We equip police bomb squads that search aircraft, buses and trains. We need a remotely driven tracked robot with an arm and gripper, so that nobody has to walk up to a suspect object.

1. Volume: 60 a year.
2. It drives along an aisle 450 mm wide. For open tarmac it reaches 8 km/h; it may be re-rigged for that on site, and may then be 700 mm wide.
3. In its aisle form it parks in a van bay 1,200 mm long, 450 mm wide and 1,000 mm high.
4. It climbs stairs of 40 degrees, and a first step of 350 mm into a bus.
5. Straight ahead, it lifts 5 kg at 1,440 mm and 20 kg at 600 mm from the arm's shoulder.
6. Standing in the aisle, it takes 5 kg from a seat or a luggage rack on either side, 700 mm from the aisle's middle. The rack's floor is 1.7 m up, and the gripper must enter it level.
7. It grips parcels up to 100 mm wide.
8. Mass ready for use, with everything fitted: 80 kg.
9. It runs for two hours of mixed work on a 24 V battery, which a gloved hand changes without tools.
10. Sealed to IP65, as it is hosed down after use.
11. The operator sees the way ahead and behind, and the gripper at work.
12. A stop button on the robot takes the power from every drive, and the arm must not drop its load.
13. It carries two of our tools, which hang by tongues 13 mm wide, and fires a tool only after two separate commands.

The maker is a small precision machine shop with three-axis mills, lathes and sheet-metal work. Assembly is by hand, and there is no budget for casting or injection tools.

## Design

**What the aisle, the stairs and the rack ask**

The aisle wants a narrow robot, the stairs a long one and the van a short one. For the first sizing I take 92 kg, above the target, so that the drives aren't too weak if the mass grows. On 40 degrees it pulls back with 92 × 9.81 × 0.64 = 580 N. The arm's worst cases are 5 kg far out, which loads the shoulder, and 20 kg close in, which loads elbow and wrist.

**Four swinging tracks, and wheels for tarmac**

One fixed pair of tracks could span the stair edges and still fit the van, but to mount the 350 mm step its nose would have to stand that high all the time, in the arm's way to the sides. I put a short track unit, a flipper, on each corner. The axles are 400 mm apart and each tip axle is 485 mm from its pivot, so the tips spread to 1,370 mm and fold up for parking. A flipper's straight lower run is 353 mm between idler axles. Stairs of 40 degrees with a 200 mm rise have their edges 311 mm apart, so each run always has one under it. With those runs level, the hull's floor is 110 mm above the edges.

At 190 rpm the 22-tooth sprocket moves a track of 30.2 mm pitch at 7.6 km/h, short of the 8 asked. A 270 mm tyre on the same shaft gives 9.7 km/h and lifts the track clear. One central bolt holds each wheel, and two pins drive it. Without wheels the robot is 400 mm wide, with them 592 mm.

**Two drives on one axle**

Each axle must turn the track and swing the flipper. A flat 400 W gear motor sits in line with the axle and drives a 20 mm shaft through the flipper's hollow hub. At its 48 N m peak the shaft's 17 mm neck sees 16 × 48,000 / (π × 17³) = 50 MPa, against about 200 MPa shear yield for annealed 420. Its keyways and the wheel's bending on a kerb still have to be worked out.

A hollow reducer round the shaft could swing the flipper, but the track motors reach to 3 mm from the hull's middle and leave it no room. So the swing motor lies beside the axle and drives the hub by a 06B roller chain, 12 to 57 teeth: 30 × 57/12 × 0.95 = 135 N m. Standing on four tips asks 92 × 9.81 / 4 × 0.485 = 109 N m each, if they share the weight evenly. When the clutch slips at 200 N m, the chain pulls 200 / 0.0865 = 2.3 kN against 8.9 kN breaking load. These motors are 170 mm long and reach past the hull's middle, so each opposite pair lies at two heights. Each sits in an eccentric that tensions its chain.

**Reaching the rack and still parking**

To enter the rack level, the wrist must stand about 1.76 m up and 0.32 m out from the shoulder, 1.42 m away from it. With a 625 mm forearm, a fixed upper arm would be 795 mm long. It would fit the van, but the parked elbow would stand 540 mm behind the robot's middle, past the raised flippers, and take the knocks. I choose 645 mm with a telescope of 290 mm: the elbow parks at 400 mm, and the links reach 1.56 m. The price is mass and some play.

A turret lets the arm work sideways while the robot stands straight in the aisle. The tower is 24 mm left of the turret's axis, so that the folded upper arm, on its right, lies between the tracks, all but the elbow's hump.

The telescope's 48 mm tube has a 3 mm wall. With the shoulder stalled at 480 N m it sees 480,000 / 4,490 = 107 MPa, against about 276 MPa yield for 6061-T6.

**Torque along the arm**

- Shoulder: 5 kg at 1.44 m gives 71 N m, and the 20 kg arm, with its centre about 0.66 m out, 130. The drive gives 2.4 × 160 × 0.7 = 268 N m.
- Elbow: 20 kg with the forearm level gives 200 × 0.94 = 188 N m, plus about 33 for the forearm. That is above the rated 140 and just under the reducer's 229 peak. The turret's 1.5 N m brake would hold 1.5 × 160 = 240 N m here. That is only 9% above the load, which a jolt could let sink, so the elbow has a brake of its own with 2 × (188 + 33) / 160 = 2.8 N m. Its body is 83 mm wide, like that of the shoulder's 3 N m brake, where the turret's has 72, and it weighs about 0.1 kg more. Its hold has to be tested, and so has the reducer: a sudden stop can put 2.8 × 160 = 448 N m on it, twice its peak. Before release that must be worked out against its momentary limit, and the brake made to close more gently if it is over; a weaker one would lose the twofold hold.
- Wrist: 200 × 0.315 = 63 N m, plus about 4, against 51 rated and 70 peak. It lifts 20 kg briefly and holds it on the brake, whose shock of up to 0.4 × 3 × 120 = 144 N m needs the same care as the elbow's.
- Forearm roll: 30 N m rated, 54 peak. It can't hold 20 kg with the hand bent out sideways, so the heavy load stays in the arm's vertical plane. The computer refuses any move of the arm, not only a roll, that asks more than the rated 30 N m of this joint, since the load could swing down.
- Telescope: with 20 kg in the gripper, about 37 kg straight up is 360 N before the slides' friction, against 600 N from a self-locking screw. Fully out with the forearm level, 221 N m on slides 71 mm apart presses each with 3.1 kN. At a friction of 0.1 the two add 620 N, which is too much, so the computer must still be taught to stop the telescope well short of that with 20 kg.

**Keeping the load off the gears**

Elbow, shoulder and wrist hang on their reducers' own bearings. At the turret, a stalled shoulder would put 480 N m on a unit that bears 258. A slewing ring rated at 1,400 N m carries the arm instead, and an Oldham coupling passes torque alone. The forearm roll gets the same plan: 200 N × 0.78 m = 156 N m, before the forearm's own weight, is already more than the reducer's 124.

**Made sixty a year**

Housings are milled from 6061 blocks and bored for their drives. Flipper arms, blades and hubs are 7075. Belly pan, lid and the battery box's tray and cover are bent from 5052 sheet. Sleeve and forearm tube are sawn from 6063 extrusions, which need only a die. An extruded bore varies, so the telescope's four acetal shoes stand on shims chosen for each sleeve. Covers with free shapes are printed in PA12. The track is rubber on aramid cord, pressed in a simple two-part mould. Motors, reducers, bearings, brakes, tyres and most electronics are bought; the servo and power boards are made to our own layout. The drive shafts' splines and the telescope's gears have to be hobbed outside; no part we make needs a casting or injection tool.

**Power, cables and the stop**

Two 12 V, 17 Ah blocks sit in a box on the rear deck. It drops over two tapered pins onto its socket, and one wing locks it. The arm's cable runs through the hollow joints and coils inside the telescope, out of reach of seats and stairs.

The stop button has two contacts. One opens the motor contactor. The other drops a line that every driver and brake needs, so torque goes and brakes close even while a motor generates. Telescope and jaws hold by their screws.

**Building and mending**

The side plates get their motors first and are joined by the electronics shelf, then closed by pan, deck and lid. Hubs, chains, flippers and tracks follow from outside, then turret, tower and arm from the shoulder outward, feeding the cable through. To change a track, the fitter takes off wheel, sprocket and outer idler discs; the hull stays shut. A jack screw in each flipper sets the tension.

**Check against the brief**

- Aisle: met, 400 of 450 mm. Tarmac: met by motor speed, 9.7 km/h for 8, and 592 of 700 mm wide.
- Van bay: met, about 1,075 × 400 × 890 mm of 1,200 × 450 × 1,000, with the flippers raised. The rear right one stops at 64 degrees, under the parked elbow.
- Stairs: to be tested, for torque and grip. The climb takes 580 N, and the tracks' friction on their slide strips about 140 N, if it is a fifth of the load on them: 720 N × 0.106 m = 76 N m against 80 rated. The motors' peak lasts only 2 s, too short for a flight, so with more friction they must be geared down. Step: at 45 degrees the tip's underside is 380 mm up; to be tested. Balance on both has to be worked out first.
- 5 kg and 20 kg ahead: torque met for 5 kg, 201 of 268 N m at the shoulder. For 20 kg it isn't shown: elbow (221 of 229) and wrist (67 of 70) just pass at their 2 s peak, on estimated masses. Forearm and hand must be weighed, and the drives strengthened if they fall short. With the hand level, the load's centre may lie at most 15 mm beyond the fingers' grip point. Balance to be tested. It needs the front flippers set down, which carries the support to 358 mm ahead of the middle; I estimate the centre of mass at 267 mm with 5 kg, or 285 mm without wheels.
- Seat and rack: reach met, 1.42 of 1.56 m. Sideways balance to be tested; I estimate 800 mm as the limit on tracks.
- Parcels: width met, 120 mm for 100. A safe grip on a plain parcel of 20 kg: missed. The pads have no reserve: 2 × 200 N × 0.5 friction is 200 N. Heavy objects need a handle or an edge to hook. A plain parcel could slip and fall, so the jaw motor must be geared down to press with 400 N a finger, for a twofold hold, and the operator must be able to set less, as that could crush a light parcel and set it off; the jaws will close more slowly, and their links, pins, crosshead and spindle have to be worked out for twice the force. The model doesn't have these jaws yet, and no robot ships before it does.
- Mass: missed. I estimate 92 kg with wheels and 85 without. I know no cheap way to save 12 kg, so I ask the buyer: will 92 kg do, or should we give up the wheels and some reach? On tracks alone it makes 7.6 km/h at 85 kg, and the last 5 kg would have to come out of the 20 kg arm.
- Two hours: to be tested; 408 Wh allows 204 W on average, and what the mixed work draws has yet to be worked out. Battery change: no tools needed, but the wing takes a firm twist, to be tested in gloves.
- IP65: to be tested; many seams rely on liquid gasket.
- Sight: met, with cameras at both hull ends, on mast, elbow and hand.
- Stop: met in the circuit, to be tested under load, at elbow and wrist also for the shock on their reducers.
- Tools: met, two forks with 14 mm slots. Firing: the terminals stay shorted until two coded commands arm and switch them; to be tested.

The telescope is the arm's soft spot. Fully out, the middles of piston and bush are only 71 mm apart, so 0.1 mm of play becomes about 2 mm at the gripper.

design.py (build123d, millimetres) builds the pieces and their assembly, and ends with product, the parts list, where each made piece names the folder of its shop programs. Part 1 of 5:

FILE: design.py
"""Bomb disposal robot: four tracked flippers with add-on wheels, a turret and a telescopic arm with a gripper."""

import math
from collections import defaultdict, namedtuple
from contextlib import contextmanager
from functools import cache

from build123d import *


# Screws: pitch, clearance hole, head diameter of a cap screw
PITCH = {2: 0.4, 2.5: 0.45, 3: 0.5, 4: 0.7, 5: 0.8, 6: 1, 8: 1.25, 10: 1.5}
CLEAR = {3: 3.4, 4: 4.5, 5: 5.5, 6: 6.6, 8: 9, 10: 11}
HEAD = {3: 5.5, 4: 7, 5: 8.5, 6: 10}
LEAD = 0.5  # lead-in of bores and spigots
PILOT, PILOT_PLAY = 2, 0.05  # depth and play of a link's pilot on its reducer
MOTOR_PILOT = 12.02  # reamed, for the small gear motors
BOND, BEARING_BOND = 0.06, 0.04  # play of a bonded seat
TIGHT, PIN_TIGHT, K5 = 0.02, 0.03, 0.01  # what a pressed seat is under size, and a journal over

# Hull
HULL_REAR, HULL_FRONT, HULL_HALF, HULL_FLOOR = -278, 305, 101, 45
REAR_DECK, FRONT_DECK, DECK_STEP = 287, 254, 62
REAR_CHINE, FRONT_CHINE = 67, 77  # the floor's ends rise at 45 degrees
SKIN, SKIN_BEND = 3, 4
GASKET, GASKET_W, GASKET_GAP, LEDGE = 3, 8, 2, 4.5  # the lid lies on metal and squeezes the foam by a third
STEP_WALL_X, STEP_WALL, STEP_WALL_SCREWS = 44, (30, 40, 2), (67, 50)
SIDE, SIDE_WEB, UPPER_WEB, SIDE_RIM = 16, 4, 2.5, 13  # the lower web carries the swing motors
SIDE_IN = HULL_HALF - SIDE
SEAM = HULL_HALF - SIDE / 2  # line of the screws that go into the side plates' edges
DECK = 10
LID_SCREWS, DECK_SCREWS, FLOOR_SCREWS = (-252, -110, 30), (82, 134, 284), (-170, -55, 55, 180)
REAR_SCREWS, FRONT_SCREWS = (135, 215, 268), (145, 222)
SHELF_X, SHELF_Z, SHELF, SHELF_SCREWS = (-240, 20), 200, 6, (-225, -125, -5)
REAR_CAMERA_Z, FRONT_CAMERA_Z, BEZEL = 255, 205, (80, 34, 6)
BEZEL_CHIN, BEZEL_SLOT = 12, (68, 7, 4)
LAMP, DRIVE_LAMPS, HAND_LAMPS, LAMP_HOLE = (8, 20, 3), 27, 12.6, 4.5  # either side of a lens
HANDLE_AT, HANDLE_SPAN, SOCKET_AT = (63, 238), 40, (-68, 252)
SWITCH_AT, VENT_AT, PANEL_HOLE = (-68, 212), (35, 203), 16.2  # key switch in the rear wall, vent in the left side
BATTERY_FRONT, BATTERY_SEAM, BATTERY_TOP, BATTERY_SKIN, BATTERY_END = 45, 296, 360, 2, 8
BATTERY_FLOOR = REAR_DECK + BATTERY_SKIN
LOCK_X, LOCK_SLEEVE, PLUG_X, CELLS_X, CELLS = -99, (10, 1.5), -253, (-171, -28), (128, 180, 66)
GUIDE_PINS, GUIDE_PIN, GUIDE_CUP = [(PLUG_X, -60), (PLUG_X, 60)], (12, 20), 16  # they find the battery's place before its plug meets the socket
CLINCH_HOLE = 8.75  # for an M6 self-clinching nut
BATTERY_SCREWS, BATTERY_HANDLE = (12, 52), (62, 24)
BATTERY_VENTS, BATTERY_VENT = [(-60, 54), (60, 54)], 12  # high in the front end, where the cells' hydrogen gathers
CLEAT_X, CLEAT_BLOCK, CLEAT_SCREWS, CLEAT_FOOT = -101, (22, 18, 8), (-5, 5), 5
MAGAZINE_X, MAGAZINE_T, MAGAZINE_Z, MAGAZINE_W = 48, 8, (254, 310), 75
MAGAZINE_SCREWS, FORK_AT, FORK, FORK_SCREWS = (260, 274), (60, 38), (44, 104, 64), (-11, 11)

# Axles and flippers. Along an axle, sizes count outward from the robot's middle plane.
AXLE_X, AXLE_Z = 200, 135
FLIPPER_POSE, FLIPPER_UP, FLIPPER_DOWN = 22, 85, -90
FLIPPER_SET = 12.5  # at this angle the corner idlers stand on the ground beside the wheels
TRACK_Y, TRACK_W, TRACK_PITCH, TRACK_TEETH = 155, 60, 30.2, 51
BELT, CLEAT, TOOTH, GUIDE, GUIDE_W = 5, 8, 4, 10, 14
CORD, CORD_W = 1, 22
SPROCKET_TEETH, SPOKES, WHEEL_W = 22, 14, 22
SPROCKET_DISH, INNER_DISH = 12, 10  # how deep the spokes lie behind the wheels' inner faces
SPROCKET_R = SPROCKET_TEETH * TRACK_PITCH / 2 / math.pi - BELT / 2
IDLER_R, IDLER_HOLE, IDLER_PCD, IDLER_AXLE = 62.5, 27, 76, (23.9, 27)
IDLER_DISH, IDLER_WEB, IDLER_RECESS = 2, 4.5, 20
TIP, CORNER = (485, 0), (143, -88)
FRAME, FRAME_WEB = 16, 3
FRAME_IN, FRAME_OUT = TRACK_Y - FRAME / 2, TRACK_Y + FRAME / 2
STRUT, ARM_END, BLADE_END = (-11, 21), 150, 166
CHEEK, CHEEK_T, CHEEK_LIP = (113, 208), 15, 6
CHEEK_BOLTS = [(u, v) for u in (124, 190) for v in (-3, 13)]
SKID, SKID_W, SKID_H, SKID_T, SKID_SCREWS = (62, 296), 50, 12, 2, (90, 180, 270)
STRIP_W, STRIP_T, STRIP_SINK = 20, 5, 1  # the skid's slide strip
POST_AT, RAIL_SPAN, RAIL_H, RAIL_SCREWS = (232, 8), (-115, 150), 14, (-9, 9)
SWING_BEARING, SWING_SEAT = (35, 95, 15), 92  # bolted crossed roller bearing
SWING_INNER, SWING_OUTER, HUB_DOWELS, CHAIN_BOLTS = 45, 83, 48, 76  # bolt circles
CHAIN_Y, CHAIN_PITCH, CHAIN_ROLLER, CHAIN_LINKS, CHAIN_T = 112, 9.525, 6.35, 70, 5.3  # ISO 606 06B-1
WHEEL_TEETH, PINION_TEETH, PINION_RISE = 57, 12, 12.5
TRACK_MOTOR_PCD, SWING_MOTOR_PCD = 106, 44
ECCENTRIC, ECCENTRIC_PCD, THROW = (56, 80, 3), 68, 2  # spigot, flange and its thickness; half a turn takes up 7 of chain
SPLINE, PINION_HUB = (13, 16, 3.5), (26, HULL_HALF + 1, HULL_HALF + 20)  # ISO 14 6 x 13 x 16: 65 MPa on the flanks when the clutch slips
SHAFT, SHAFT_IN, SHAFT_OUT, INNER_BEARING, OUTER_BEARING, WHEEL_BEARING = 20, 64, 200, 93, 148, 136
SHAFT_BEARING, THRUST_WASHER = (SHAFT, 32, 10), (28, 2)  # 3804 and DIN 988 S; a 3 g kerb puts 3.2 kN on the outer bearing
SHAFT_SPLINE, SPLINE_END, SPLINE_NECK = (18, 0.8, 19.8), 79, 17  # JIS D 2001 20 x 18 x 1: teeth, shift, outside; 42 MPa at peak torque on half of the flanks
KEY, KEY_AT, KEYWAY, KEY_ANGLES = (6, 25), 179, 2.8, (0, 180)  # DIN 6885 A; 57 MPa in the sprocket at peak torque, with the pair counted as one and a half
HUB_FACE, DRIVE_PINS = 194, 38
HUB_WAIST, FLIPPER_WAIST = (32, 210, 234), (54, 122, 134)
CLIPS, CLIP_GROOVE, CLIP_RECESS = (INNER_BEARING - 1.3, HUB_FACE - 1.5), (19, 1.3), (28, 1.6)  # DIN 471 20 x 1.2
TYRE_Y, TYRE_R, TYRE_W, TYRE_LUGS, LUG = 245, 135, 100, 9, 10
RIM_SEAT, RIM_R, RIM_HALF, RIM_WEB, RIM_PCD, WHEEL_NOSE = 50.4, 61, 36, 3, 58, 278
VALVE_Z = 16

# Arm. Its links lie in x and y of their own frames, with z toward the robot's right.
TURRET_X, TURRET_SEAT, TURRET_RING, TURRET_BOSS = 210, 269, 94, 24
SLEW, SLEW_LIP, SLEW_CLAMP, SLEW_PCD, SLEW_SKIRT = (130, 146, 8), 3, 4, (122.5, 168), 57  # the turret's slewing ring
SLEW_CLAMP_SCREWS = 24  # they alone hold the arm down
FOOT_PCD, FOOT_ANGLES, FOOT_PIN_ANGLE = 97, (0, 30, 90, 150, 180), 60
SHOULDER_X, SHOULDER_Z = 273, 398
ARM_Y = 24  # the tower stands left of the turret's axis, so that the arm lies between the tracks
UPPER_ARM, FOREARM, TOOL_POINT, STROKE = 645, 625, 315, 290
UPPER_ARM_POSE, FOREARM_POSE, HAND_POSE, GRIPPER_POSE = 157, 20, -26, -8
TOWER_REAR, TOWER_FOOT, TOWER_R, TOWER_HALF, TOWER_WALL, TOWER_FLOOR = -150, -95, 78, 45, 6, 8
TOWER_COVER = 27
TOWER_AXIS = TURRET_X - SHOULDER_X
MAST_WINDOW, MAST_WINDOW_Z, COUPLING_ROOM = (68, 41, 7), 10.5, 86
TOWER_SCREWS = [(-147, -62), (-147, 40), (-80, 75), (0, 75), (75, 0), (-90, -91)]
RADIO_AT, RADIO, RADIO_SCREWS, TOWER_BOARD = (-115, 22), (52, 84, 34), (40, 66), (-109, -54)
TOWER_MOUNTS = [(-87, RADIO_AT[1] + side * RADIO_SCREWS[1] / 2) for side in (-1, 1)]  # threads for accessories, closed by screws
BACK_PLATE, BACK_SCREWS = (-84, 66), [(y, z) for y in (-74, 56) for z in (-32, 28)]
ANTENNAS, ANTENNA_Y, ANTENNA_FOOT, ANTENNA_TOP, BAR_SCREWS = (122, 228), 80, 364, 713, (150, 200)
MAST_AT, MAST_PLATE, MAST_PLATE_SCREWS = (186, 9), (-126, -2), [(x, z) for x in (-120, -8) for z in (-35, 30)]
STOP_AT, STOP_ROOM = (-33, -26), 24  # the stop button stands on top of the tower, on the side away from the arm
MAST_BASE, MAST_BASE_H, MAST_GAP, MAST_HEAD, TILT_Z, MAST_CASE = 52, 56, 5, (57, 96, 40), 612, (88, 50, 57)
ARM_Z = 103  # the upper arm's middle, right of the tower's
SHOULDER_R, SHOULDER_END, SHOULDER_FACE, SOCKET = 52, 68, 138, 25
RING_R, RING_SCREWS = 77, (0, 90)
TUBE, TUBE_WALL, SLEEVE, SLEEVE_BORE, RIB = 48, 3, 66, 56, (8, 24.6)
TUBE_TURNED, SLIDE_PLAY = TUBE - 0.04, 0.1  # hard anodising brings the tube to size; the play of shoes and bush
RIBS, SHOE, SLEEVE_FIT = (0, 90, 180, 270), (18, 21.8), 65.4  # a shoe's width and seat; the sleeve's width where it is milled to fit the elbow housing
SHIM, SIDE_SHIM = 0.5, 3.4  # chosen from 0.2 to 0.8 in steps of 0.05, to suit each sleeve
SLEEVE_STRIP, SLEEVE_STRIP_ANGLE, SLEEVE_STRIP_SCREWS = (342, 534, 16, 2), 135, (351, 409, 467, 525)
SLEEVE_SPAN, SLEEVE_SCREWS, FLANGE, FLANGE_PCD = (150, 563), (170, 215), (84, 12, 38.5), 64
PISTON_AT, PISTON, PLUG, PLUG_D, NUT_SCREWS, PISTON_CABLE = 152, 32, 24, 42.6, 15, 15.5
LEAD_NUT, CABLE_SLEEVE = (20, 26, 4), (6.5, 8)
BUSH_SEAT, BUSH = 57, 70  # 2 past the stroke, the piston's screws stop against the bush
COLLAR, COLLAR_HALF, COLLAR_SCREWS = (235, 330), 39, (20, 75)
ELBOW_R, ELBOW_SEAT, ELBOW_BACK, HOUSING_FACE, HOUSING_END, HOUSING_FLOOR = 59, 45, -40, 122, 41, 70
HUMP_TOP, HUMP_END = 160, 144
HUMP_SCREWS = [(-54.5, 0), *[(u, side * v) for u, v in ((0, 54.5), (110, 47), (226, 37.6)) for side in (-1, 1)]]
BLOCK, BLOCK_SCREWS, BLOCK_CABLE, ELBOW_BOARDS = (96, 113), 17, 24, [(61, -22), (61, 22)]
TOOL_UNIT, TOOL_UNIT_AT = (13, 40, 36), -39.5
RETAINER, RETAINER_SCREWS = 2, 19.5
MODULE, GEAR_TEETH, SMALL_TEETH, GEAR_W, GEAR_NOSE, GEAR_HUB, SCREW_LEAD = 1, 36, 20, 8, 3, 7, 2
GEAR_LENGTH = GEAR_NOSE + GEAR_W + GEAR_HUB
GEAR_OFFSET = MODULE * (GEAR_TEETH + SMALL_TEETH) / 2
NECK, NECK_R, ROLL_SEAT = 100, 40, 152
ROLL_R, ROLL_SEAM, ROLL_CAP = 42, 24, 44.2
ROLL_BEARING, ROLL_BEARING_AT, ROOT_PCD, ROOT_PILOT, ROOT_FLOOR = (40, 65, 10), 31, 30, 20, 49  # 20 kg at the tool point tilt it with 182 N m
CAMERA_FOOT, CAMERA_CASE, CAMERA_SPAN, CAMERA_AT, BRACKET_SCREWS = 70, (50, 47), (-42, 56), -15, 29
CAMERA_RAIL, CAMERA_SCREW = (-36, 54, 7, 25), (31, 9)
POSTS, POST_ANGLE, POST_BUSH, POST_STUD = (-30, -12), 150, (8, 11, 1.5), 14
FORE_TUBE, FORE_SPAN, FORE_WALL, SPIGOT = (64, 60, 9), (202, 418), 2.5, 24
FORE_SEAT = 2.1  # the tube's wall where it is milled to take a spigot
FORE_TOP_SCREWS, HAND_BACK_SCREWS, HAND_BACK_ANGLE = [(x, 12) for x in (262, 330, 376)], (-14, 5), 205
CARRIER, CARRIER_SCREWS, FORE_BOARDS = (236, 384), (241, 379), (277, 343)
OVAL_AT, OVAL, OVAL_R, OVAL_FACE, PLATE_Z, PLATE = 476, 40, 32, 51, -38.5, 8
OVAL_WALL, OVAL_SPIGOT = 6.5, (9, 4.5)
PULLEY_TEETH, BELT_TEETH, BELT_PITCH, BELT_Z, BELT_COVER = (16, 48), 125, 3, -54, -70  # HTD 3M
WRIST_MOTOR_PCD, BELT_TAKE_UP, SLOT_SINK = 32, 1.5, 3.2
SADDLES, SADDLE_Y, SADDLE, TIE_SLOT = (468, 505, 592), -5, (8, 2.5, 4), (3.5, 2)  # for 2.5 cable ties inside the belt cover
COVER_SCREWS = [(u, side * v) for u, v in ((545, 30), (640, 30)) for side in (-1, 1)] + [(428, 0)]
WRIST_SEAT, HAND_R, HAND_END, HAND_HALF = -8, 45, 135, 37
HAND_SCREWS = [(-41, 0), *[(h, side * 41) for h in (0, 110) for side in (-1, 1)]]
END_SCREWS = [(y, z) for y in (-38, 38) for z in (-25, 25)]
HOOD_Z, HOOD_W, HOOD_TOP, HOOD_SCREWS, HOOD_CABLE = 8, 44, 80, (44, 56), (66, 22)
HAND_WELL, ROLLER_SEAT, ROLLER_PCD, ROLLER_FACE, NECK_PCD, NECK_D = (43, 86), 98, 55, 105, 30, 45
PALM, PALM_BLOCK, PALM_SLOT, PALM_END, PALM_HALF, PALM_T = 142, 158, 165, 188, 60, 38
PIVOT_H, DRIVE_Y, GUIDE_Y, LINK, LINK_POSE, LINK_T, TONGUE, PIN = 176, 30, 49, 88, 30, 24, 13.8, 6
LEVER, LEVER_ANGLE, FINGER_TIP, JAW_OPEN, PAD = 22, -78, 345, 60, (62, 22, 3)

# Boards
SERVO_BOARD, SERVO_HOLES, POWER_BOARD, POWER_HOLES, BOARD_T, SPACER = (64, 40), (57, 33), (90, 70), (82, 62), 1.6, 5
COMPUTER_AT, COMPUTER, COMPUTER_HOLES = (-185, 40), (100, 70, 30), (90, 60)
POWER_AT, TURRET_BOARD, CONTACTOR_AT, FUSE_AT = (-70, 40), (-55, -50), (-130, -45), (-200, -45)
JUNCTION, JUNCTION_SCREWS = (24, 100, 24), 58
CHOPPER_AT, CHOPPER, CHOPPER_SCREWS = (-126, 38), (40, 56, 26), 35  # under the shelf, which takes its heat
SERVO_PLUGS = {"in": (-26, 0), "out": (26, 0), "motor": (-13, 15), "brake": (19, 16), "hall": (-17.5, -16), "encoder": (-3.3, -16), "spare": (14, -16)}
POWER_PLUGS = {"battery": (-26, -27), "coil": (-4, -28), "stop": (26, 28), "computer": (-37, 8), "bus": (37, -8)}
TRACK_SOCKETS, SWING_SOCKET, POWER_SOCKET_D, SOCKET_D, SOCKET_H = (38, 60), 155, 23, 12, 9

# A joint's drive: hollow strain wave unit (its flange seats on z = 0, the output looks up), frameless motor, can and cable tube
Drive = namedtuple("Drive", "size ratio od flange pcd screws m body depth out end bore outd opcd outs ind ipcd im motor stack coil gap rotor rim can tube guide pin")
SIZE_17 = Drive(17, 120, 78, 7, 71, 8, 3, 64, 28.5, 20, 35.5, 14, 54, 40, 8, 26, 20, 3, 50, 14, 4, 35, 26, 1.6, 63, 12, 18, 4)
SIZE_25 = Drive(25, 160, 110, 9, 101, 8, 4, 90, 27.5, 21, 33.5, 29, 76, 57, 8, 42, 35.5, 3, 70, 18, 5, 51, 40, 2, 85, 20, 27, 5)
SIZE_32 = Drive(32, 160, 147, 11, 132, 12, 5, 115, 32.5, 25, 39.5, 36, 97, 72, 12, 54, 45, 4, 85, 23, 5.5, 63, 51, 2.2, 102, 20, 27, 6)
BRAKE, TUBE_FLANGE, TUBE_LIP, TUBE_BEARING, WRIST_TUBE = 15, 6, 1.5, 4, (-48, 24)
HALL_ANGLE = 160  # where the Hall sensors' lead leaves a stator
ELBOW_BRAKE = (21.5, 7)  # how far its case and its disc reach past the rotor's bore, for twice the hold of 20 kg; the other brakes have 16 and 5

# Turret and forearm stand in bearings of their own, and their reducers turn them through Oldham couplings
Coupling = namedtuple("Coupling", "t dog inner")  # thickness of the driver and of the cross, a dog's width, and the radius at which it begins
COUPLINGS = {SIZE_17: Coupling(4, 8, 17), SIZE_25: Coupling(5, 12, 25)}
FLOAT, DOG_PLAY = 0.5, 0.02  # the room that a coupling leaves along its axis; the notches are milled to suit the dogs

UP, DOWN, AHEAD, BACK, LEFT, RIGHT = (0, 0, 1), (0, 0, -1), (1, 0, 0), (-1, 0, 0), (0, 1, 0), (0, -1, 0)
BOTH = (-1, 1)


# Sketch outlines and features

def spoke(r, angle, centre=(0, 0)):
    return centre[0] + r * math.cos(math.radians(angle)), centre[1] + r * math.sin(math.radians(angle))


def polar(d, count, start=0, centre=(0, 0)):
    return [spoke(d / 2, start + 360 * k / count, centre) for k in range(count)]


def corners(size, centre=(0, 0)):
    return [(centre[0] + i * size[0] / 2, centre[1] + j * size[1] / 2) for i in BOTH for j in BOTH]


def level(points, z):
    return [(x, y, z) for x, y in points]


def across(points, x):
    return [(x, y, z) for y, z in points]


def closed(runs):
    """A face from arcs (start, middle, end) and points (point,), joined in turn by lines."""
    edges = []
    for run, after in zip(runs, runs[1:] + runs[:1]):
        if len(run) == 3:
            edges.append(Edge.make_three_point_arc(*run))
        if (after[0] - run[-1]).length > 1e-6:
            edges.append(Edge.make_line(run[-1], after[0]))
    face = Face(Wire(edges))
    return face if face.normal_at().Z > 0 else -face


def outline(*points, bevel=False):
    """A polygon; a third number rounds that corner, or chamfers it."""
    at, runs = [Vector(*p[:2]) for p in points], []
    for k, p in enumerate(points):
        a, b = (at[k - 1] - at[k]).normalized(), (at[(k + 1) % len(at)] - at[k]).normalized()
        half, r = math.acos(max(-1, min(1, a.dot(b)))) / 2, p[2] if len(p) > 2 else 0
        if not r:
            runs.append((at[k],))
        elif bevel:
            runs += [(at[k] + a * r,), (at[k] + b * r,)]
        else:
            runs.append((at[k] + a * r / math.tan(half), at[k] + (a + b).normalized() * (r / math.sin(half) - r), at[k] + b * r / math.tan(half)))
    return closed(runs)


def normals(circles):
    """For each circle (x, y, r), anticlockwise, the outward direction of the tangent that leads on to the next."""
    return [math.degrees(math.atan2(b[1] - a[1], b[0] - a[0]) - math.acos((a[2] - b[2]) / math.dist(a[:2], b[:2]))) for a, b in zip(circles, [*circles[1:], circles[0]])]


def wrap(*circles, grow=0):
    """The outline of a band round circles (x, y, r), anticlockwise."""
    out = normals(circles)
    return closed([tuple(Vector(*spoke(c[2] + grow, out[k - 1] + (out[k] - out[k - 1]) % 360 * t, c)) for t in (0, 0.5, 1)) for k, c in enumerate(circles)])


def slab(x0, x1, y0, y1, r=0, bevel=False):
    return outline((x0, y0, r), (x1, y0, r), (x1, y1, r), (x0, y1, r), bevel=bevel)


def centred(w, h, r=0, at=(0, 0), bevel=False):
    return slab(at[0] - w / 2, at[0] + w / 2, at[1] - h / 2, at[1] + h / 2, r, bevel)


def disc(d, at=(0, 0)):
    return Face(Wire.make_circle(d / 2, Plane(origin=(*at[:2], 0))))


def bossed(face, bosses, d, r):
    """A pocket's outline that leaves round bosses in its wall, blended in with radius r."""
    with BuildSketch(mode=Mode.PRIVATE) as room:
        add(face)
        add([disc(d, p) for p in bosses], mode=Mode.SUBTRACT)
        fillet([v for v in room.vertices() if any(abs(math.dist((v.X, v.Y), p) - d / 2) < 1e-4 and face.outer_wire().distance_to(v) < 1e-4 for p in bosses)], r)
    return room.sketch


def turn(face, angle):
    return face.rotate(Axis.Z, angle)


def pad(faces, z0, z1, on=Plane.XY, mode=Mode.ADD):
    with BuildSketch(on.offset(min(z0, z1))) as sketch:
        add(faces)
    extrude(sketch.sketch, amount=abs(z1 - z0), dir=on.z_dir, mode=mode)


def pocket(faces, z0, z1, on=Plane.XY):
    pad(faces, z0, z1, on, Mode.SUBTRACT)


def turned(*points, on=Plane.XY, mode=Mode.ADD, bevel=True):
    """Revolves the half section (radius, z, chamfer or round) about the plane's normal."""
    with BuildSketch(Plane(on.origin, on.x_dir, -on.y_dir)) as section:
        add(outline(*points, bevel=bevel))
    revolve(section.sketch, Axis(on.origin, on.z_dir), mode=mode)


def seat(d, mouth, floor, on=Plane.XY, at=(0, 0)):
    """A bore with a lead-in at its mouth."""
    lead = math.copysign(LEAD, floor - mouth)
    turned((0, mouth), (d / 2 + LEAD, mouth), (d / 2, mouth + lead), (d / 2, floor), (0, floor), on=Plane(on.from_local_coords((*at, 0)), on.x_dir, on.z_dir), mode=Mode.SUBTRACT)


def rim_edges(part, at, axis=Axis.Z):
    """The outer edges of the flat faces that lie at this height."""
    return [e for f in part.faces().filter_by(GeomType.PLANE).filter_by(axis) if abs(f.center().dot(axis.direction) - at) < 1e-4 for e in f.outer_wire().edges()]


def mouths(points, way):
    return Locations(*[Plane(p, z_dir=-Vector(way)).location for p in points])


def drill(points, d, depth, way=DOWN):
    with mouths(points, way):
        Cylinder(d / 2, depth, align=(Align.CENTER, Align.CENTER, Align.MAX), mode=Mode.SUBTRACT)


def tap(points, m, depth, way=DOWN):
    """A blind thread with its core hole; a through thread is a plain hole of the major diameter."""
    drill(points, m, depth, way)
    drill(points, round(m - PITCH[m], 1), depth + 3 * PITCH[m], way)


def counterbore(points, m, sink, depth, way=DOWN):
    drill(points, CLEAR[m], depth, way)
    drill(points, HEAD[m] + 0.5 + 0.5 * (m > 4), sink, way)


def countersink(points, m, depth, way=DOWN, sink=0):
    drill(points, CLEAR[m], depth, way)
    with mouths(points, way):
        Cone(CLEAR[m] / 2, 1.12 * m + sink, 1.12 * m + sink - CLEAR[m] / 2, align=(Align.CENTER, Align.CENTER, Align.MAX), mode=Mode.SUBTRACT)


def folded(path, t, r):
    """The section of a sheet whose outside follows the path, and which bends to the left with inner radius r."""
    ways = [(Vector(*b) - Vector(*a)).normalized() for a, b in zip(path, path[1:])]
    inner = []
    for p, a, b in zip(path, ways[:1] + ways, ways + ways[-1:]):
        q = Vector(*p) + Vector(-a.Y - b.Y, a.X + b.X) * t / (1 + a.dot(b))
        inner.append((q.X, q.Y))
    return outline(path[0], *[(*p, r + t) for p in path[1:-1]], path[-1], inner[-1], *[(*p, r) for p in inner[-2:0:-1]], inner[0])


def solve(function, low, high):
    """Where a rising function passes zero."""
    for _ in range(50):
        low, high = (low, (low + high) / 2) if function((low + high) / 2) > 0 else ((low + high) / 2, high)
    return low


def band(circles):
    """Length of the band round circles."""
    out = normals(circles)
    return sum(math.radians((out[k] - out[k - 1]) % 360) * c[2] + math.dist(spoke(c[2], out[k - 1], c), spoke(circles[k - 1][2], out[k - 1], circles[k - 1])) for k, c in enumerate(circles))


def on_band(circles, s):
    """Point and outward angle at length s along the band, from where it runs onto the first circle."""
    out, s = normals(circles), s % band(circles)
    for k, c in enumerate(circles):
        arc, after = math.radians((out[k] - out[k - 1]) % 360) * c[2], circles[(k + 1) % len(circles)]
        if s <= arc:
            return spoke(c[2], out[k - 1] + math.degrees(s / c[2]), c), out[k - 1] + math.degrees(s / c[2])
        start = spoke(c[2], out[k], c)
        run = math.dist(start, spoke(after[2], out[k], after))
        if s <= arc + run + 1e-9:
            return spoke(s - arc, out[k] + 90, start), out[k]
        s -= arc + run


def placed(face, point, angle):
    return face.moved(Location((*point, 0), (0, 0, angle)))


# Sizes that follow from the others
GASKET_SEAT = REAR_DECK - SKIN - GASKET_GAP
PAN = [(HULL_REAR, GASKET_SEAT), (HULL_REAR, HULL_FLOOR + REAR_CHINE), (HULL_REAR + REAR_CHINE, HULL_FLOOR), (HULL_FRONT - FRONT_CHINE, HULL_FLOOR), (HULL_FRONT, HULL_FLOOR + FRONT_CHINE), (HULL_FRONT, FRONT_DECK - DECK)]
LID = [(DECK_STEP, FRONT_DECK - 5), (DECK_STEP, REAR_DECK), (HULL_REAR, REAR_DECK)]
BATTERY_COVER = [(HULL_HALF, BATTERY_SEAM), (HULL_HALF, BATTERY_TOP), (-HULL_HALF, BATTERY_TOP), (-HULL_HALF, BATTERY_SEAM)]
BATTERY_TRAY = [(-HULL_HALF, BATTERY_SEAM), (-HULL_HALF, REAR_DECK), (HULL_HALF, REAR_DECK), (HULL_HALF, BATTERY_SEAM)]
PAN_SCREWS = [([(HULL_REAR, z) for z in REAR_SCREWS], (1, 0)), ([(x, HULL_FLOOR) for x in FLOOR_SCREWS], (0, 1)), ([(HULL_FRONT, z) for z in FRONT_SCREWS], (-1, 0))]
BATTERY_ENDS = (HULL_REAR + BATTERY_END / 2, BATTERY_FRONT - BATTERY_END / 2)
TRAY_SCREWS = [*[(x, side * 60) for x in BATTERY_ENDS for side in BOTH], *[(CLEAT_X, side * (HULL_HALF - BATTERY_SKIN - CLEAT_FOOT)) for side in BOTH]]
COVER_SIDE_SCREWS = [*[(x, z) for x in BATTERY_ENDS for z in BATTERY_SCREWS], *[(CLEAT_X + x, BATTERY_SCREWS[0]) for x in CLEAT_SCREWS]]
CLINCH_NUTS = [(LOCK_X, 0), *GUIDE_PINS]
TRACK_PATH = [(0, 0, SPROCKET_R + BELT / 2), (*CORNER, IDLER_R + TOOTH + BELT / 2), (*TIP, IDLER_R + TOOTH + BELT / 2)]
LOWER_RUN, UPPER_RUN = normals(TRACK_PATH)[1] + 90, normals(TRACK_PATH)[2] - 90
SKID_FLOOR = -(IDLER_R + TOOTH - GUIDE - 0.5)  # the slide strip's underside, from the line through both idlers
RAIL_TOP = SPROCKET_R - GUIDE - 0.5 - Vector(*POST_AT).dot(Vector(*spoke(1, UPPER_RUN + 90)))  # above the post's clamp
WHEEL_PITCH_R, PINION_PITCH_R = (CHAIN_PITCH / 2 / math.sin(math.pi / n) for n in (WHEEL_TEETH, PINION_TEETH))


def chain_spans(c):
    """Pitches of the chain round the wheel, along one run, and round the pinion, with the axes c apart."""
    a = math.asin((WHEEL_PITCH_R - PINION_PITCH_R) / c)
    return WHEEL_TEETH * (0.5 + a / math.pi), c * math.cos(a) / CHAIN_PITCH, PINION_TEETH * (0.5 - a / math.pi)


CHAIN_CENTRES = solve(lambda c: sum(chain_spans(c)) + chain_spans(c)[1] - CHAIN_LINKS, 120, 200)
PINION_AT = spoke(CHAIN_CENTRES, 180 - PINION_RISE, (AXLE_X, 0))  # the other pinion lies opposite
ECCENTRIC_AT = spoke(CHAIN_CENTRES + THROW, 180 - PINION_RISE, (AXLE_X, 0))
PULLEY_R = [n * BELT_PITCH / 2 / math.pi for n in PULLEY_TEETH]
WRIST_MOTOR_AT = FOREARM - solve(lambda c: band([(0, 0, PULLEY_R[0]), (c, 0, PULLEY_R[1])]) - BELT_TEETH * BELT_PITCH, 100, 200)
OVAL_SCREWS = [spoke(OVAL_R - 3.3, a, (OVAL_AT + side * OVAL / 2, 0)) for side, angles in ((1, (-90, 0, 90)), (-1, (-100, 100))) for a in angles]
KNUCKLE = spoke(LINK, LINK_POSE, (PIVOT_H, DRIVE_Y))
CROSS_PIN = spoke(LEVER, LINK_POSE + LEVER_ANGLE, (PIVOT_H, DRIVE_Y))
LINK_SHUT = math.degrees(math.asin((KNUCKLE[1] - JAW_OPEN - DRIVE_Y) / LINK))
CROSS_SHUT = spoke(LEVER, LINK_SHUT + LEVER_ANGLE, (PIVOT_H, DRIVE_Y))
PLUG_SCREWS = [(*spoke(1, a), 0) for a in (45, 135, 225, 315)]  # the ways in which they point outward
SHOULDER_BOLTS = polar(SIZE_32.opcd, SIZE_32.outs)[2:-1]  # none under the tube's socket
ELBOW_BOLTS = polar(SIZE_25.opcd, SIZE_25.outs)[1:]  # none under the telescope's motor
MAST_ON_TOWER = (MAST_AT[0] - SHOULDER_X, ARM_Y - MAST_AT[1])
FOOT_BOLTS, FOOT_PIN = [spoke(FOOT_PCD / 2, a) for a in FOOT_ANGLES], spoke(FOOT_PCD / 2, FOOT_PIN_ANGLE)
SLEW_FLOOR = -SLEW_LIP - SLEW[2]  # below the turret's seat


def can_end(j):
    return -j.end - 4 - j.stack - j.coil - 2.5


def can_bolts(j):
    return polar((j.motor + j.can) / 2, 4, 45)


def flange_bolts(j):
    return polar(j.pcd, j.screws, 180 / j.screws)


def output_bolts(j):
    return polar(j.opcd, j.outs)


def output_pins(j):
    return polar(j.opcd, 2, 90 + 180 / j.outs)


def input_bolts(j):
    return polar(j.ipcd, 6)


def reader_bolts(j):
    return [(j.rotor / 2 + 10, side * 5) for side in BOTH]


def along_run(a, n):
    """A point of the flipper, a along its lower run from the corner idler and n above the idlers' line."""
    return spoke(n, LOWER_RUN + 90, spoke(a, LOWER_RUN, CORNER))


# Hull

def side_plate(side):
    """side 1 is the right plate. x runs along the hull (to the rear on the left plate), y up, z outward from the inner face."""
    rear, front, floor, cut = HULL_REAR + SKIN, HULL_FRONT - SKIN, HULL_FLOOR + SKIN, SKIN * (2 - math.sqrt(2))
    top, low, step = REAR_DECK - SKIN, FRONT_DECK - DECK, DECK_STEP - SKIN

    def spots(points):
        return [(side * p[0], *p[1:]) for p in points]

    axles = [(x, AXLE_Z) for x in (-AXLE_X, AXLE_X)]
    eccentrics = [(s * ECCENTRIC_AT[0], AXLE_Z + s * ECCENTRIC_AT[1]) for s in BOTH]
    with BuildPart() as plate:
        pad(outline(*spots([(rear, top), (rear, floor + REAR_CHINE - cut, SKIN_BEND), (rear + REAR_CHINE - cut, floor, SKIN_BEND), (front - FRONT_CHINE + cut, floor, SKIN_BEND),
                            (front, floor + FRONT_CHINE - cut, SKIN_BEND), (front, low), (step, low, 4), (step, top, SKIN_BEND)])), 0, SIDE)
        pocket(outline((-162, floor + SIDE_RIM, 8), (162, floor + SIDE_RIM, 8), (138, 105, 20), (138, 165, 20), (162, 198, 8), (-162, 198, 8), (-138, 165, 20), (-138, 105, 20)), 0, SIDE - SIDE_WEB)
        pocket([outline(*spots(p)) for p in (
            [(rear + SIDE_RIM, 209, 8), (step - 16, 209, 8), (step - 16, top - SIDE_RIM, 8), (rear + SIDE_RIM, top - SIDE_RIM, 8)],
            [(263, 135, 8), (front - SIDE_RIM, 135, 8), (front - SIDE_RIM, 197, 8), (263, 197, 8)],
            [(step - 6, 204, 8), (front - SIDE_RIM, 204, 8), (front - SIDE_RIM, low - SIDE_RIM, 8), (step - 6, low - SIDE_RIM, 8)])], 0, SIDE - UPPER_WEB)
        pocket(outline(*spots([(rear, GASKET_SEAT), (step, GASKET_SEAT), (step, top), (rear, top)])), 0, LEDGE)
        for axle in axles:
            seat(SWING_BEARING[1], SIDE, SWING_SEAT - SIDE_IN, at=axle)
            pocket(disc(68, axle), SWING_SEAT - SIDE_IN - 0.5, SIDE)
            seat(50, 0, SIDE, at=axle)
            drill(level(polar(SWING_OUTER, 8, 22.5, axle), 0), 4, SIDE, UP)
            tap(level(polar(TRACK_MOTOR_PCD, 4, 45, axle), 0), 5, 9, UP)
        for eccentric in eccentrics:
            seat(ECCENTRIC[0], SIDE, 0, at=eccentric)
            tap(level(polar(ECCENTRIC_PCD, 4, -PINION_RISE, eccentric), SIDE), 4, 8)  # in line with the chain and square to it, so that both runs pass between the screws
        countersink(spots([(x, SHELF_Z + SHELF / 2, SIDE) for x in SHELF_SCREWS]), 3, SIDE)
        counterbore(spots([(MAGAZINE_X + MAGAZINE_T / 2, z, 0) for z in MAGAZINE_SCREWS]), 4, 4.5, SIDE, UP)
        if side < 0:
            drill(spots([(*VENT_AT, SIDE)]), 6, SIDE)
        for points, (dx, dz) in PAN_SCREWS:
            tap(spots([(x + dx * SKIN, z + dz * SKIN, SIDE / 2) for x, z in points]), 4, 8, (side * dx, dz, 0))
        tap(spots([(x, top, SIDE / 2) for x in LID_SCREWS] + [(x, low, SIDE / 2) for x in DECK_SCREWS]), 4, 8, RIGHT)
    return plate.part


def make_side_plate_right():
    return side_plate(1)


def make_side_plate_left():
    return side_plate(-1)


def make_motor_eccentric():
    """Carries a swing motor off its own centre: turned on by a hole, it tightens the chain. x toward the axle."""
    spigot, flange, top, motor = ECCENTRIC[0] / 2 - 0.04, ECCENTRIC[1] / 2, SIDE_WEB + ECCENTRIC[2], (THROW, 0)
    with BuildPart() as eccentric:
        turned((0, 0), (spigot, 0, LEAD), (spigot, SIDE_WEB), (flange, SIDE_WEB), (flange, top), (0, top))
        seat(32.05, 0, top, at=motor)
        countersink(level(polar(SWING_MOTOR_PCD, 4, 45 + PINION_RISE, motor), top), 4, top)
        countersink(level(polar(ECCENTRIC_PCD, 12), top), 4, ECCENTRIC[2])
    return eccentric.part


def make_belly_pan():
    with BuildPart() as pan:
        pad(folded(PAN, SKIN, SKIN_BEND), -HULL_HALF, HULL_HALF, Plane.XZ)
        for points, (dx, dz) in PAN_SCREWS:
            drill([(x, side * SEAM, z) for x, z in points for side in BOTH], CLEAR[4], SKIN, (dx, 0, dz))
        for x, z, way in ((HULL_REAR, REAR_CAMERA_Z, AHEAD), (HULL_FRONT, FRONT_CAMERA_Z, BACK)):
            drill([(x, 0, z)], 17, SKIN, way)
            drill([(x, side * 14, z) for side in BOTH], CLEAR[3], SKIN, way)
            drill([(x, side * DRIVE_LAMPS, z) for side in BOTH], LAMP_HOLE, SKIN, way)
        drill([(HULL_REAR, HANDLE_AT[0], HANDLE_AT[1] + side * HANDLE_SPAN / 2) for side in BOTH], CLEAR[4], SKIN, AHEAD)
        drill(across([SOCKET_AT, SWITCH_AT], HULL_REAR), PANEL_HOLE, SKIN, AHEAD)
    return pan.part


def make_rear_lid():
    with BuildPart() as lid:
        pad(folded(LID, SKIN, SKIN_BEND), -HULL_HALF, HULL_HALF, Plane.XZ)
        countersink([(x, side * SEAM, REAR_DECK) for x in LID_SCREWS for side in BOTH], 4, SKIN)
        drill(level(CLINCH_NUTS, REAR_DECK), CLINCH_HOLE, SKIN)
        drill([(PLUG_X, 0, REAR_DECK)], 22.2, SKIN)
    return lid.part


def make_lid_gasket():
    """A closed frame inside the lid's screws: it lies on the side plates' ledges, the pan's edge and the step wall."""
    front, half = STEP_WALL_X + 5, SIDE_IN + LEDGE - 0.2
    with BuildPart() as gasket:
        pad(slab(HULL_REAR, front, -half, half, 1), 0, GASKET)
        pocket(slab(HULL_REAR + GASKET_W, front - GASKET_W, GASKET_W - half, half - GASKET_W, 3), 0, GASKET)
    return gasket.part


def make_step_wall():
    """Closes the hull between the deck and the lid; x ahead, y up."""
    wide, high, t = STEP_WALL
    with BuildPart() as wall:
        pad(outline((0, 0), (wide, 0), (wide, t), (t, t), (t, high), (0, high)), 0.1 - SIDE_IN, SIDE_IN - 0.1)
        drill([(STEP_WALL_SCREWS[0] - STEP_WALL_X, 0, side * STEP_WALL_SCREWS[1]) for side in BOTH], CLEAR[3], t, LEFT)
    return wall.part


def make_front_deck():
    """About the turret's axis, with z = 0 on the side plates."""
    top, j = TURRET_SEAT - FRONT_DECK + DECK, SIZE_25
    land, well = top + SLEW_FLOOR, top + SLEW_FLOOR - SLEW_CLAMP - 1
    with BuildPart() as deck:
        pad(slab(DECK_STEP + 1 - TURRET_X, HULL_FRONT - TURRET_X, -HULL_HALF, HULL_HALF, 2), 0, DECK)
        turned((0, DECK), (TURRET_RING, DECK), (TURRET_RING, land), (SLEW_SKIRT - 1, land), (SLEW_SKIRT - 1, top), (0, top))
        pocket(disc(SLEW[1] - 5) - disc(2 * (SLEW_SKIRT - 1)), well, land)  # for the slewing ring's clamp
        seat(j.body, top, 0)
        pocket([disc(33, p) for p in polar(148, 12, 15)], 0, well - 4)
        pocket(slab(-129, -99, -78, 78, 8), 0, DECK - 3)
        tap([(STEP_WALL_SCREWS[0] - TURRET_X, side * STEP_WALL_SCREWS[1], 0) for side in BOTH], 3, 7.2, UP)
        tap(level(flange_bolts(j), top), j.m, 9)
        drill(level(polar(SLEW_PCD[1], 12), land), 4, land)
        counterbore([(x - TURRET_X, side * SEAM, DECK) for x in DECK_SCREWS for side in BOTH], 4, 4.5, DECK)
    return deck.part


def board_holes(at, size=SERVO_HOLES):
    return corners(size, at)


def make_shelf():
    with BuildPart() as shelf:
        pad(slab(*SHELF_X, -SIDE_IN, SIDE_IN, 2), 0, SHELF)
        pocket([centred(70, 44, 6, COMPUTER_AT), centred(66, 46, 6, POWER_AT), centred(34, 20, 6, TURRET_BOARD), slab(-225, -25, -20, -2, 6), slab(-225, -100, -76, -60, 6), centred(JUNCTION[0] - 2, JUNCTION[1] - 12, 6)], 0, SHELF)
        drill(level(board_holes(COMPUTER_AT, COMPUTER_HOLES) + board_holes(POWER_AT, POWER_HOLES) + board_holes(TURRET_BOARD), SHELF), 3, SHELF)
        drill([(x + side * 26, y, SHELF) for x, y in (CONTACTOR_AT, FUSE_AT) for side in BOTH] + [(0, side * JUNCTION_SCREWS, SHELF) for side in BOTH], 4, SHELF)
        drill([(CHOPPER_AT[0], CHOPPER_AT[1] + side * CHOPPER_SCREWS, SHELF) for side in BOTH], 4, SHELF)
        for side in BOTH:
            tap([(x, side * SIDE_IN, SHELF / 2) for x in SHELF_SCREWS], 3, 6, (0, -side, 0))
    return shelf.part


def make_camera_bezel():
    with BuildPart() as bezel:
        pad(centred(BEZEL[0], BEZEL[1] + BEZEL_CHIN, 5, (0, -BEZEL_CHIN / 2)), 0, BEZEL[2])
        chamfer(rim_edges(bezel, BEZEL[2]), 1)
        pocket(centred(*BEZEL_SLOT[:2], 3.2, (0, 1 - (BEZEL[1] + BEZEL_CHIN) / 2)), BEZEL[2] - BEZEL_SLOT[2], BEZEL[2])
        pocket(centred(BEZEL[0] - 8, BEZEL[1] - 8, 4), BEZEL[2] - 2, BEZEL[2])
        drill([(0, 0, BEZEL[2])], 17, BEZEL[2])
        pocket([centred(LAMP[0] + 0.4, LAMP[1] + 0.4, 3.7, (side * DRIVE_LAMPS, 0)) for side in BOTH], BEZEL[2] - 2 - LAMP[2], BEZEL[2])
        drill([(side * DRIVE_LAMPS, 0, 0) for side in BOTH], CLEAR[3], BEZEL[2] - 2 - LAMP[2], UP)
        countersink([(side * 14, 0, BEZEL[2] - 2) for side in BOTH], 3, BEZEL[2])
    return bezel.part


def make_battery_tray():
    """A closed floor, whose lips meet the cover's edges: sleeve, plug and guide cups are bonded into its holes."""
    with BuildPart() as tray:
        pad(folded(BATTERY_TRAY, BATTERY_SKIN, BATTERY_SKIN), HULL_REAR, BATTERY_FRONT, Plane.YZ)
        drill([(LOCK_X, 0, BATTERY_FLOOR)], LOCK_SLEEVE[0] + 0.2, BATTERY_SKIN)
        drill([(PLUG_X, 0, BATTERY_FLOOR)], 28.2, BATTERY_SKIN)
        drill(level(GUIDE_PINS, BATTERY_FLOOR), GUIDE_CUP + 0.2, BATTERY_SKIN)
        countersink(level(TRAY_SCREWS, REAR_DECK), 3, BATTERY_SKIN, UP)
    return tray.part


CLEAT_SECTION = [(1.5, 0), (CLEAT_BLOCK[1], 0), CLEAT_BLOCK[1:], (0, CLEAT_BLOCK[2]), (0, 1.5)]


def make_battery_cleat():
    """Ties the middle of the tray to the cover's side, with a bevel for the tray's bend; y up."""
    wide, _, t = CLEAT_BLOCK
    with BuildPart() as cleat:
        pad(outline(*CLEAT_SECTION), -wide / 2, wide / 2, Plane.YZ)
        drill([(x, BATTERY_SCREWS[0], t) for x in CLEAT_SCREWS], 3, t)
        tap([(0, 0, CLEAT_FOOT)], 3, 7, LEFT)
    return cleat.part


def make_battery_cover():
    with BuildPart() as cover:
        pad(folded(BATTERY_COVER, BATTERY_SKIN, BATTERY_SKIN), HULL_REAR, BATTERY_FRONT, Plane.YZ)
        for side in BOTH:
            drill([(x, side * HULL_HALF, BATTERY_FLOOR + z) for x, z in COVER_SIDE_SCREWS], CLEAR[3], BATTERY_SKIN, (0, -side, 0))
        drill([(LOCK_X, 0, BATTERY_TOP)], CLEAR[6], BATTERY_SKIN)
    return cover.part


def battery_end(handle):
    half, high = HULL_HALF - BATTERY_SKIN, BATTERY_TOP - BATTERY_SKIN - BATTERY_FLOOR
    with BuildPart() as end:
        pad(slab(-half, half, 0, high, BATTERY_SKIN), 0, BATTERY_END)
        pocket(slab(10 - half, half - 10, 10, high - 5, 8), 0, BATTERY_END - 2.5)
        for side in BOTH:
            tap([(side * half, z, BATTERY_END / 2) for z in BATTERY_SCREWS], 3, 7, (-side, 0, 0))
            tap([(side * 60, 0, BATTERY_END / 2)], 3, 7, LEFT)
        if handle:
            drill([(-BATTERY_HANDLE[0] + side * HANDLE_SPAN / 2, BATTERY_HANDLE[1], BATTERY_END) for side in BOTH], CLEAR[4], BATTERY_END)
        else:
            drill(level(BATTERY_VENTS, BATTERY_END), BATTERY_VENT + 0.2, BATTERY_END)
    return end.part


def make_battery_rear_end():
    return battery_end(True)


def make_battery_front_end():
    return battery_end(False)


def make_lock_sleeve():
    """Stands between the lid and the battery's cover, so that the lock clamps through metal."""
    d, wall = LOCK_SLEEVE
    with BuildPart() as sleeve:
        pad(disc(d), REAR_DECK, BATTERY_TOP - BATTERY_SKIN)
        pocket(disc(d - 2 * wall), REAR_DECK, BATTERY_TOP)
    return sleeve.part


def make_lock_wing():
    with BuildPart() as wing:
        pad(outline((-19, 0), (19, 0), (19, 25, 4), (-19, 25, 4)), -6, 6)
        tap([(0, 0, 0)], 6, 12, LEFT)
    return wing.part


def make_magazine_plate():
    """x outward from the hull's side, y up."""
    high = MAGAZINE_Z[1] - MAGAZINE_Z[0]
    with BuildPart() as plate:
        pad(outline((0, 0), (MAGAZINE_W, 0, 44), (MAGAZINE_W, high, 2), (0, high, 2)), 0, MAGAZINE_T)
        tap([(0, z - MAGAZINE_Z[0], MAGAZINE_T / 2) for z in MAGAZINE_SCREWS], 4, 10, AHEAD)
        drill([(FORK_AT[0] - 4 + x, FORK_AT[1] + 7, MAGAZINE_T) for x in FORK_SCREWS], 4, MAGAZINE_T)
    return plate.part

def magazine_fork(high):
    """A tool's tongue hangs in its slot; the tools are accessories and aren't drawn."""
    with BuildPart() as fork:
        pad(outline((-FORK[0] / 2, 0, 3), (FORK[0] / 2, 0, 3), (FORK[0] / 2, high, 9), (-FORK[0] / 2, high, 9)), 0, MAGAZINE_T)
        pocket(slab(-7, 7, 18, high - 11, 4), 0, MAGAZINE_T)
        drill([(x - 4, 7, MAGAZINE_T) for x in FORK_SCREWS], CLEAR[4], MAGAZINE_T)
    return fork.part


def make_long_tool_fork():
    return magazine_fork(FORK[1])


def make_short_tool_fork():
    return magazine_fork(FORK[2])


# Flippers

def make_flipper_hub():
    face, flange, bore, journal = SWING_SEAT + SWING_BEARING[2], CHAIN_Y + CHAIN_T / 2, (SHAFT_BEARING[1] + BEARING_BOND) / 2, (60 - BEARING_BOND) / 2
    shoulder = INNER_BEARING + SHAFT_BEARING[2]
    with BuildPart() as hub:
        turned((bore, INNER_BEARING, 0.3), (17.5, INNER_BEARING, 0.3), (17.5, face), (32, face, LEAD), (32, flange), (44, flange), (44, flange + 6, LEAD), (31.5, flange + 6), (31.5, WHEEL_BEARING),
               (journal, WHEEL_BEARING), (journal, FRAME_IN, LEAD), (18, FRAME_IN), (18, FRAME_OUT, LEAD), (bore, FRAME_OUT, LEAD), (bore, OUTER_BEARING), (14.5, OUTER_BEARING), (14.5, shoulder), (bore, shoulder))
        pocket(disc(70) - disc(FLIPPER_WAIST[0]), *FLIPPER_WAIST[1:])
        drill(level(polar(SWING_INNER, 8, 22.5), FRAME_IN), CLEAR[4], FRAME_IN - face)
        drill(level(polar(HUB_DOWELS, 4), FRAME_IN), PIN - PIN_TIGHT, 10)
        drill(level(polar(CHAIN_BOLTS, 6), flange + 6), CLEAR[5], 6)
    return hub.part


def chain_teeth(count):
    """The outline of a sprocket, with a roller's seat on +x."""
    r, hollow, t = CHAIN_PITCH / 2 / math.sin(math.pi / count), CHAIN_ROLLER / 2 + 0.12, 62 - 45 / count
    runs = []
    for k in range(count):
        angle = 360 * k / count
        centre = spoke(r, angle)
        ends = [spoke(hollow, angle + 180 + s * t, centre) for s in (1, 0, -1)]
        tips = [spoke(3.2, angle + s * (90 - t), end) for s, end in ((-1, ends[0]), (1, ends[2]))]
        runs += [(Vector(*tips[0]),), tuple(Vector(*p) for p in ends), (Vector(*tips[1]),)]
    return closed(runs)


def make_chain_wheel():
    with BuildPart() as wheel:
        pad(chain_teeth(WHEEL_TEETH), 0, CHAIN_T)
        seat(64.05, CHAIN_T, 0)
        pocket([disc(28, p) for p in polar(124, 12, 15)], 0, CHAIN_T)
        drill(level(polar(CHAIN_BOLTS, 6), CHAIN_T), 5, CHAIN_T)
    return wheel.part


def key_outline(width, length, middle):
    return wrap((middle - (length - width) / 2, 0, width / 2), (middle + (length - width) / 2, 0, width / 2))


KEY_PLANE = Plane((0, 0, 0), UP, AHEAD)  # x along the shaft, z out of its side
Step = namedtuple("Step", "r start end")
SHAFT_STEPS = [Step((SHAFT + K5) / 2, INNER_BEARING - 3, OUTER_BEARING + SHAFT_BEARING[2]), Step(12, OUTER_BEARING + SHAFT_BEARING[2], FRAME_OUT + 1), Step(SHAFT / 2 - 0.015, FRAME_OUT + 1, SHAFT_OUT)]
KEY_FLOOR, SPLINE_PLAY, JOURNAL_LEAD = SHAFT / 2 - KEY[0] / 2 - 0.5, 0.04, 0.25
SHAFT_WAIST = Step(SHAFT / 2 - 0.1, INNER_BEARING + SHAFT_BEARING[2] + 1, OUTER_BEARING - 1)  # the outer bearing slips over it


def make_drive_shaft():
    """Splined for its motor, with a neck for the hob to run out in; two keys drive the sprocket."""
    (journal, land, nose), (teeth, shift, outside) = SHAFT_STEPS, SHAFT_SPLINE
    with BuildPart() as shaft:
        turned((0, SHAFT_IN), (outside / 2, SHAFT_IN, LEAD), (outside / 2, SPLINE_END), (SPLINE_NECK / 2, SPLINE_END), (SPLINE_NECK / 2, journal.start), (journal.r, journal.start, JOURNAL_LEAD), (journal.r, journal.end),
               (land.r, land.start), (land.r, land.end, LEAD), (nose.r, nose.start), (nose.r, nose.end, LEAD), (0, SHAFT_OUT))
        pocket(disc(SHAFT + 2) - gear_outline(teeth, SPLINE_PLAY, shift, outside / 2 + 0.1), SHAFT_IN, SPLINE_END)
        turned((SHAFT_WAIST.r, SHAFT_WAIST.start), (SHAFT, SHAFT_WAIST.start), (SHAFT, SHAFT_WAIST.end), (SHAFT_WAIST.r, SHAFT_WAIST.end), mode=Mode.SUBTRACT)
        for z in CLIPS:
            turned((CLIP_GROOVE[0] / 2, z), (SHAFT, z), (SHAFT, z + CLIP_GROOVE[1]), (CLIP_GROOVE[0] / 2, z + CLIP_GROOVE[1]), mode=Mode.SUBTRACT)
        for a in KEY_ANGLES:
            pocket(key_outline(KEY[0] - TIGHT, KEY[1], KEY_AT), KEY_FLOOR, SHAFT, KEY_PLANE.rotated((0, 0, a)))  # DIN 6885, P9
        tap([(0, 0, SHAFT_OUT)], 10, 20)
    return shaft.part


def spoke_windows(inner, outer, spoke_w=4.4):
    """The openings between a wheel's spokes."""
    half = 180 / SPOKES
    small = (inner * math.sin(math.radians(half)) - spoke_w / 2) / (1 - math.sin(math.radians(half)))
    rim = [(*spoke(outer - 4.5, s * (half - math.degrees(math.asin((4.5 + spoke_w / 2) / (outer - 4.5))))), 4.5) for s in BOTH]
    return [turn(wrap((inner + small, 0, small), *rim), half + 2 * half * k) for k in range(SPOKES)]


def tooth_outline(root, depth, play=0):
    """A tooth of the track, pointing to -x from the radius root."""
    return outline((root + 1, -6.5 - play), (root + 1, 6.5 + play), (root - depth, 3.6 + play, 1.6 + 2 * play), (root - depth, -3.6 - play, 1.6 + 2 * play))


def make_drive_sprocket():
    """The outer spoked wheel: it drives the track's teeth, and the add-on wheel by two pins. A circlip keeps it on when that wheel is off."""
    inner, outer = FRAME_OUT + 1, FRAME_OUT + 1 + WHEEL_W
    with BuildPart() as sprocket:
        turned((0, inner), (19, inner), (19, inner + SPROCKET_DISH), (SPROCKET_R - 8, inner + SPROCKET_DISH), (SPROCKET_R - 8, inner), (SPROCKET_R, inner), (SPROCKET_R, outer), (SPROCKET_R - 8, outer),
               (SPROCKET_R - 8, outer - 3), (28, outer - 3), (28, HUB_FACE, 1), (0, HUB_FACE))
        pocket(spoke_windows(33, SPROCKET_R - 8.5), inner, outer)
        pocket([turn(tooth_outline(SPROCKET_R, TOOTH + 0.6, 0.5), 360 * k / SPROCKET_TEETH) for k in range(SPROCKET_TEETH)], inner, outer)
        drill([(0, 0, inner)], THRUST_WASHER[0] + 0.4, THRUST_WASHER[1], UP)  # the washer spreads the wheel bolt's 20 kN to 80 MPa
        seat(SHAFT, inner + THRUST_WASHER[1], HUB_FACE)
        pocket(centred(SHAFT + 2 * KEYWAY, KEY[0]), inner, HUB_FACE)
        drill([(0, 0, HUB_FACE)], *CLIP_RECESS)
        drill(level(polar(DRIVE_PINS, 2, 90), HUB_FACE), PIN + 0.2, 12)
    return sprocket.part


def make_inner_wheel():
    """The inner spoked wheel runs free on the flipper hub and carries the track's teeth."""
    outer, r = FRAME_IN - 1, SPROCKET_R - TOOTH - 0.1
    inner = outer - WHEEL_W
    with BuildPart() as wheel:
        turned((37, inner + INNER_DISH), (r - 3, inner + INNER_DISH), (r - 3, inner), (r, inner), (r, outer), (r - 3, outer), (r - 3, outer - 4), (43, outer - 4), (43, outer), (37, outer))
        seat(78 + BEARING_BOND, outer, WHEEL_BEARING)
        pocket(spoke_windows(44, r - 3.5), inner, outer)
    return wheel.part


def idler_seat(at):
    seat(28 + BEARING_BOND, FRAME / 2, -6, at=at)
    pocket(disc(24, at), -FRAME / 2, 0)


def make_flipper_arm():
    """x toward the tip, y toward the upper run."""
    with BuildPart() as arm:
        pad(outline((-33, 37, 32), (-33, -21, 32), (CORNER[0] + 9, CORNER[1] - 28, 20), (CORNER[0] + 30, CORNER[1] + 7, 20), (106, -42, 12), (106, STRUT[0], 5), (ARM_END, STRUT[0]), (ARM_END, STRUT[1]), (100, STRUT[1], 60)), -FRAME / 2, FRAME / 2)
        pocket(outline((38, 21, 6), (38, -42, 6), (122, -84, 6), (96, -50, 12), (96, 11, 6)), -FRAME / 2, FRAME / 2)
        pocket(disc(36.05), -FRAME / 2, FRAME / 2)
        for side in BOTH:  # sunk from both faces, so that one arm serves all four corners
            counterbore(level(polar(SWING_INNER, 8, 22.5), side * FRAME / 2), 4, 4.5, FRAME, (0, 0, -side))
        drill(level(polar(HUB_DOWELS, 4), FRAME / 2), PIN + 0.05, FRAME)
        idler_seat(CORNER)
        drill(level(CHEEK_BOLTS[:2], FRAME / 2), CLEAR[6], FRAME)
        tap([(ARM_END, sum(STRUT) / 2, 0)], 6, 17, BACK)
    return arm.part


def make_flipper_blade():
    low = SKID_FLOOR + STRIP_T + SKID_T
    with BuildPart() as blade:
        pad(outline((BLADE_END, STRUT[1]), (BLADE_END, STRUT[0]), (216, STRUT[0], 6), (243, -58, 12), (*along_run(SKID[0] + 8, low + 14), 4), (*along_run(SKID[0] + 8, low), 2), (*along_run(SKID[1], low), 20),
                    (*along_run(377, -12), 20), (*along_run(377, 32), 20), (*along_run(290, 2), 60), (323, -39, 12), (250, 2, 20), (238, STRUT[1], 8)), -FRAME / 2, FRAME / 2)
        for side in BOTH:
            pocket(outline((*along_run(98, low + 12), 6), (*along_run(SKID[1] - 2, low + 12), 8), (*along_run(336, -17), 6), (*along_run(322, 5), 6), (*along_run(290, -4), 40), (321, -45.5, 16), (236, -2, 6), (252, -60, 16)),
                   side * FRAME_WEB / 2, side * FRAME / 2)
        idler_seat(TIP)
        pocket([wrap((u - 3, v, CLEAR[6] / 2), (u + 3, v, CLEAR[6] / 2)) for u, v in CHEEK_BOLTS[2:]], -FRAME / 2, FRAME / 2)
        drill([(*POST_AT, FRAME / 2)], 6, FRAME)
        tap(level([along_run(a, low) for a in SKID_SCREWS], 0), 4, 8, (*spoke(1, LOWER_RUN + 90), 0))
    return blade.part


def make_cheek():
    """Two of them box in the struts of arm and blade; the window lets a spanner reach the jack screw."""
    with BuildPart() as cheek:
        pad(slab(*CHEEK, STRUT[0] - CHEEK_LIP, STRUT[1] + CHEEK_LIP, 2), 0.5, CHEEK_T)
        chamfer(rim_edges(cheek, CHEEK_T), 1.5)
        pocket(slab(*CHEEK, STRUT[0] - 0.05, STRUT[1] + 0.05), 0, FRAME / 2)
        pocket(centred(14, 22, 4, (BLADE_END - 5, sum(STRUT) / 2)), 0, CHEEK_T)
        drill(level(CHEEK_BOLTS, CHEEK_T), CLEAR[6], CHEEK_T)
    return cheek.part
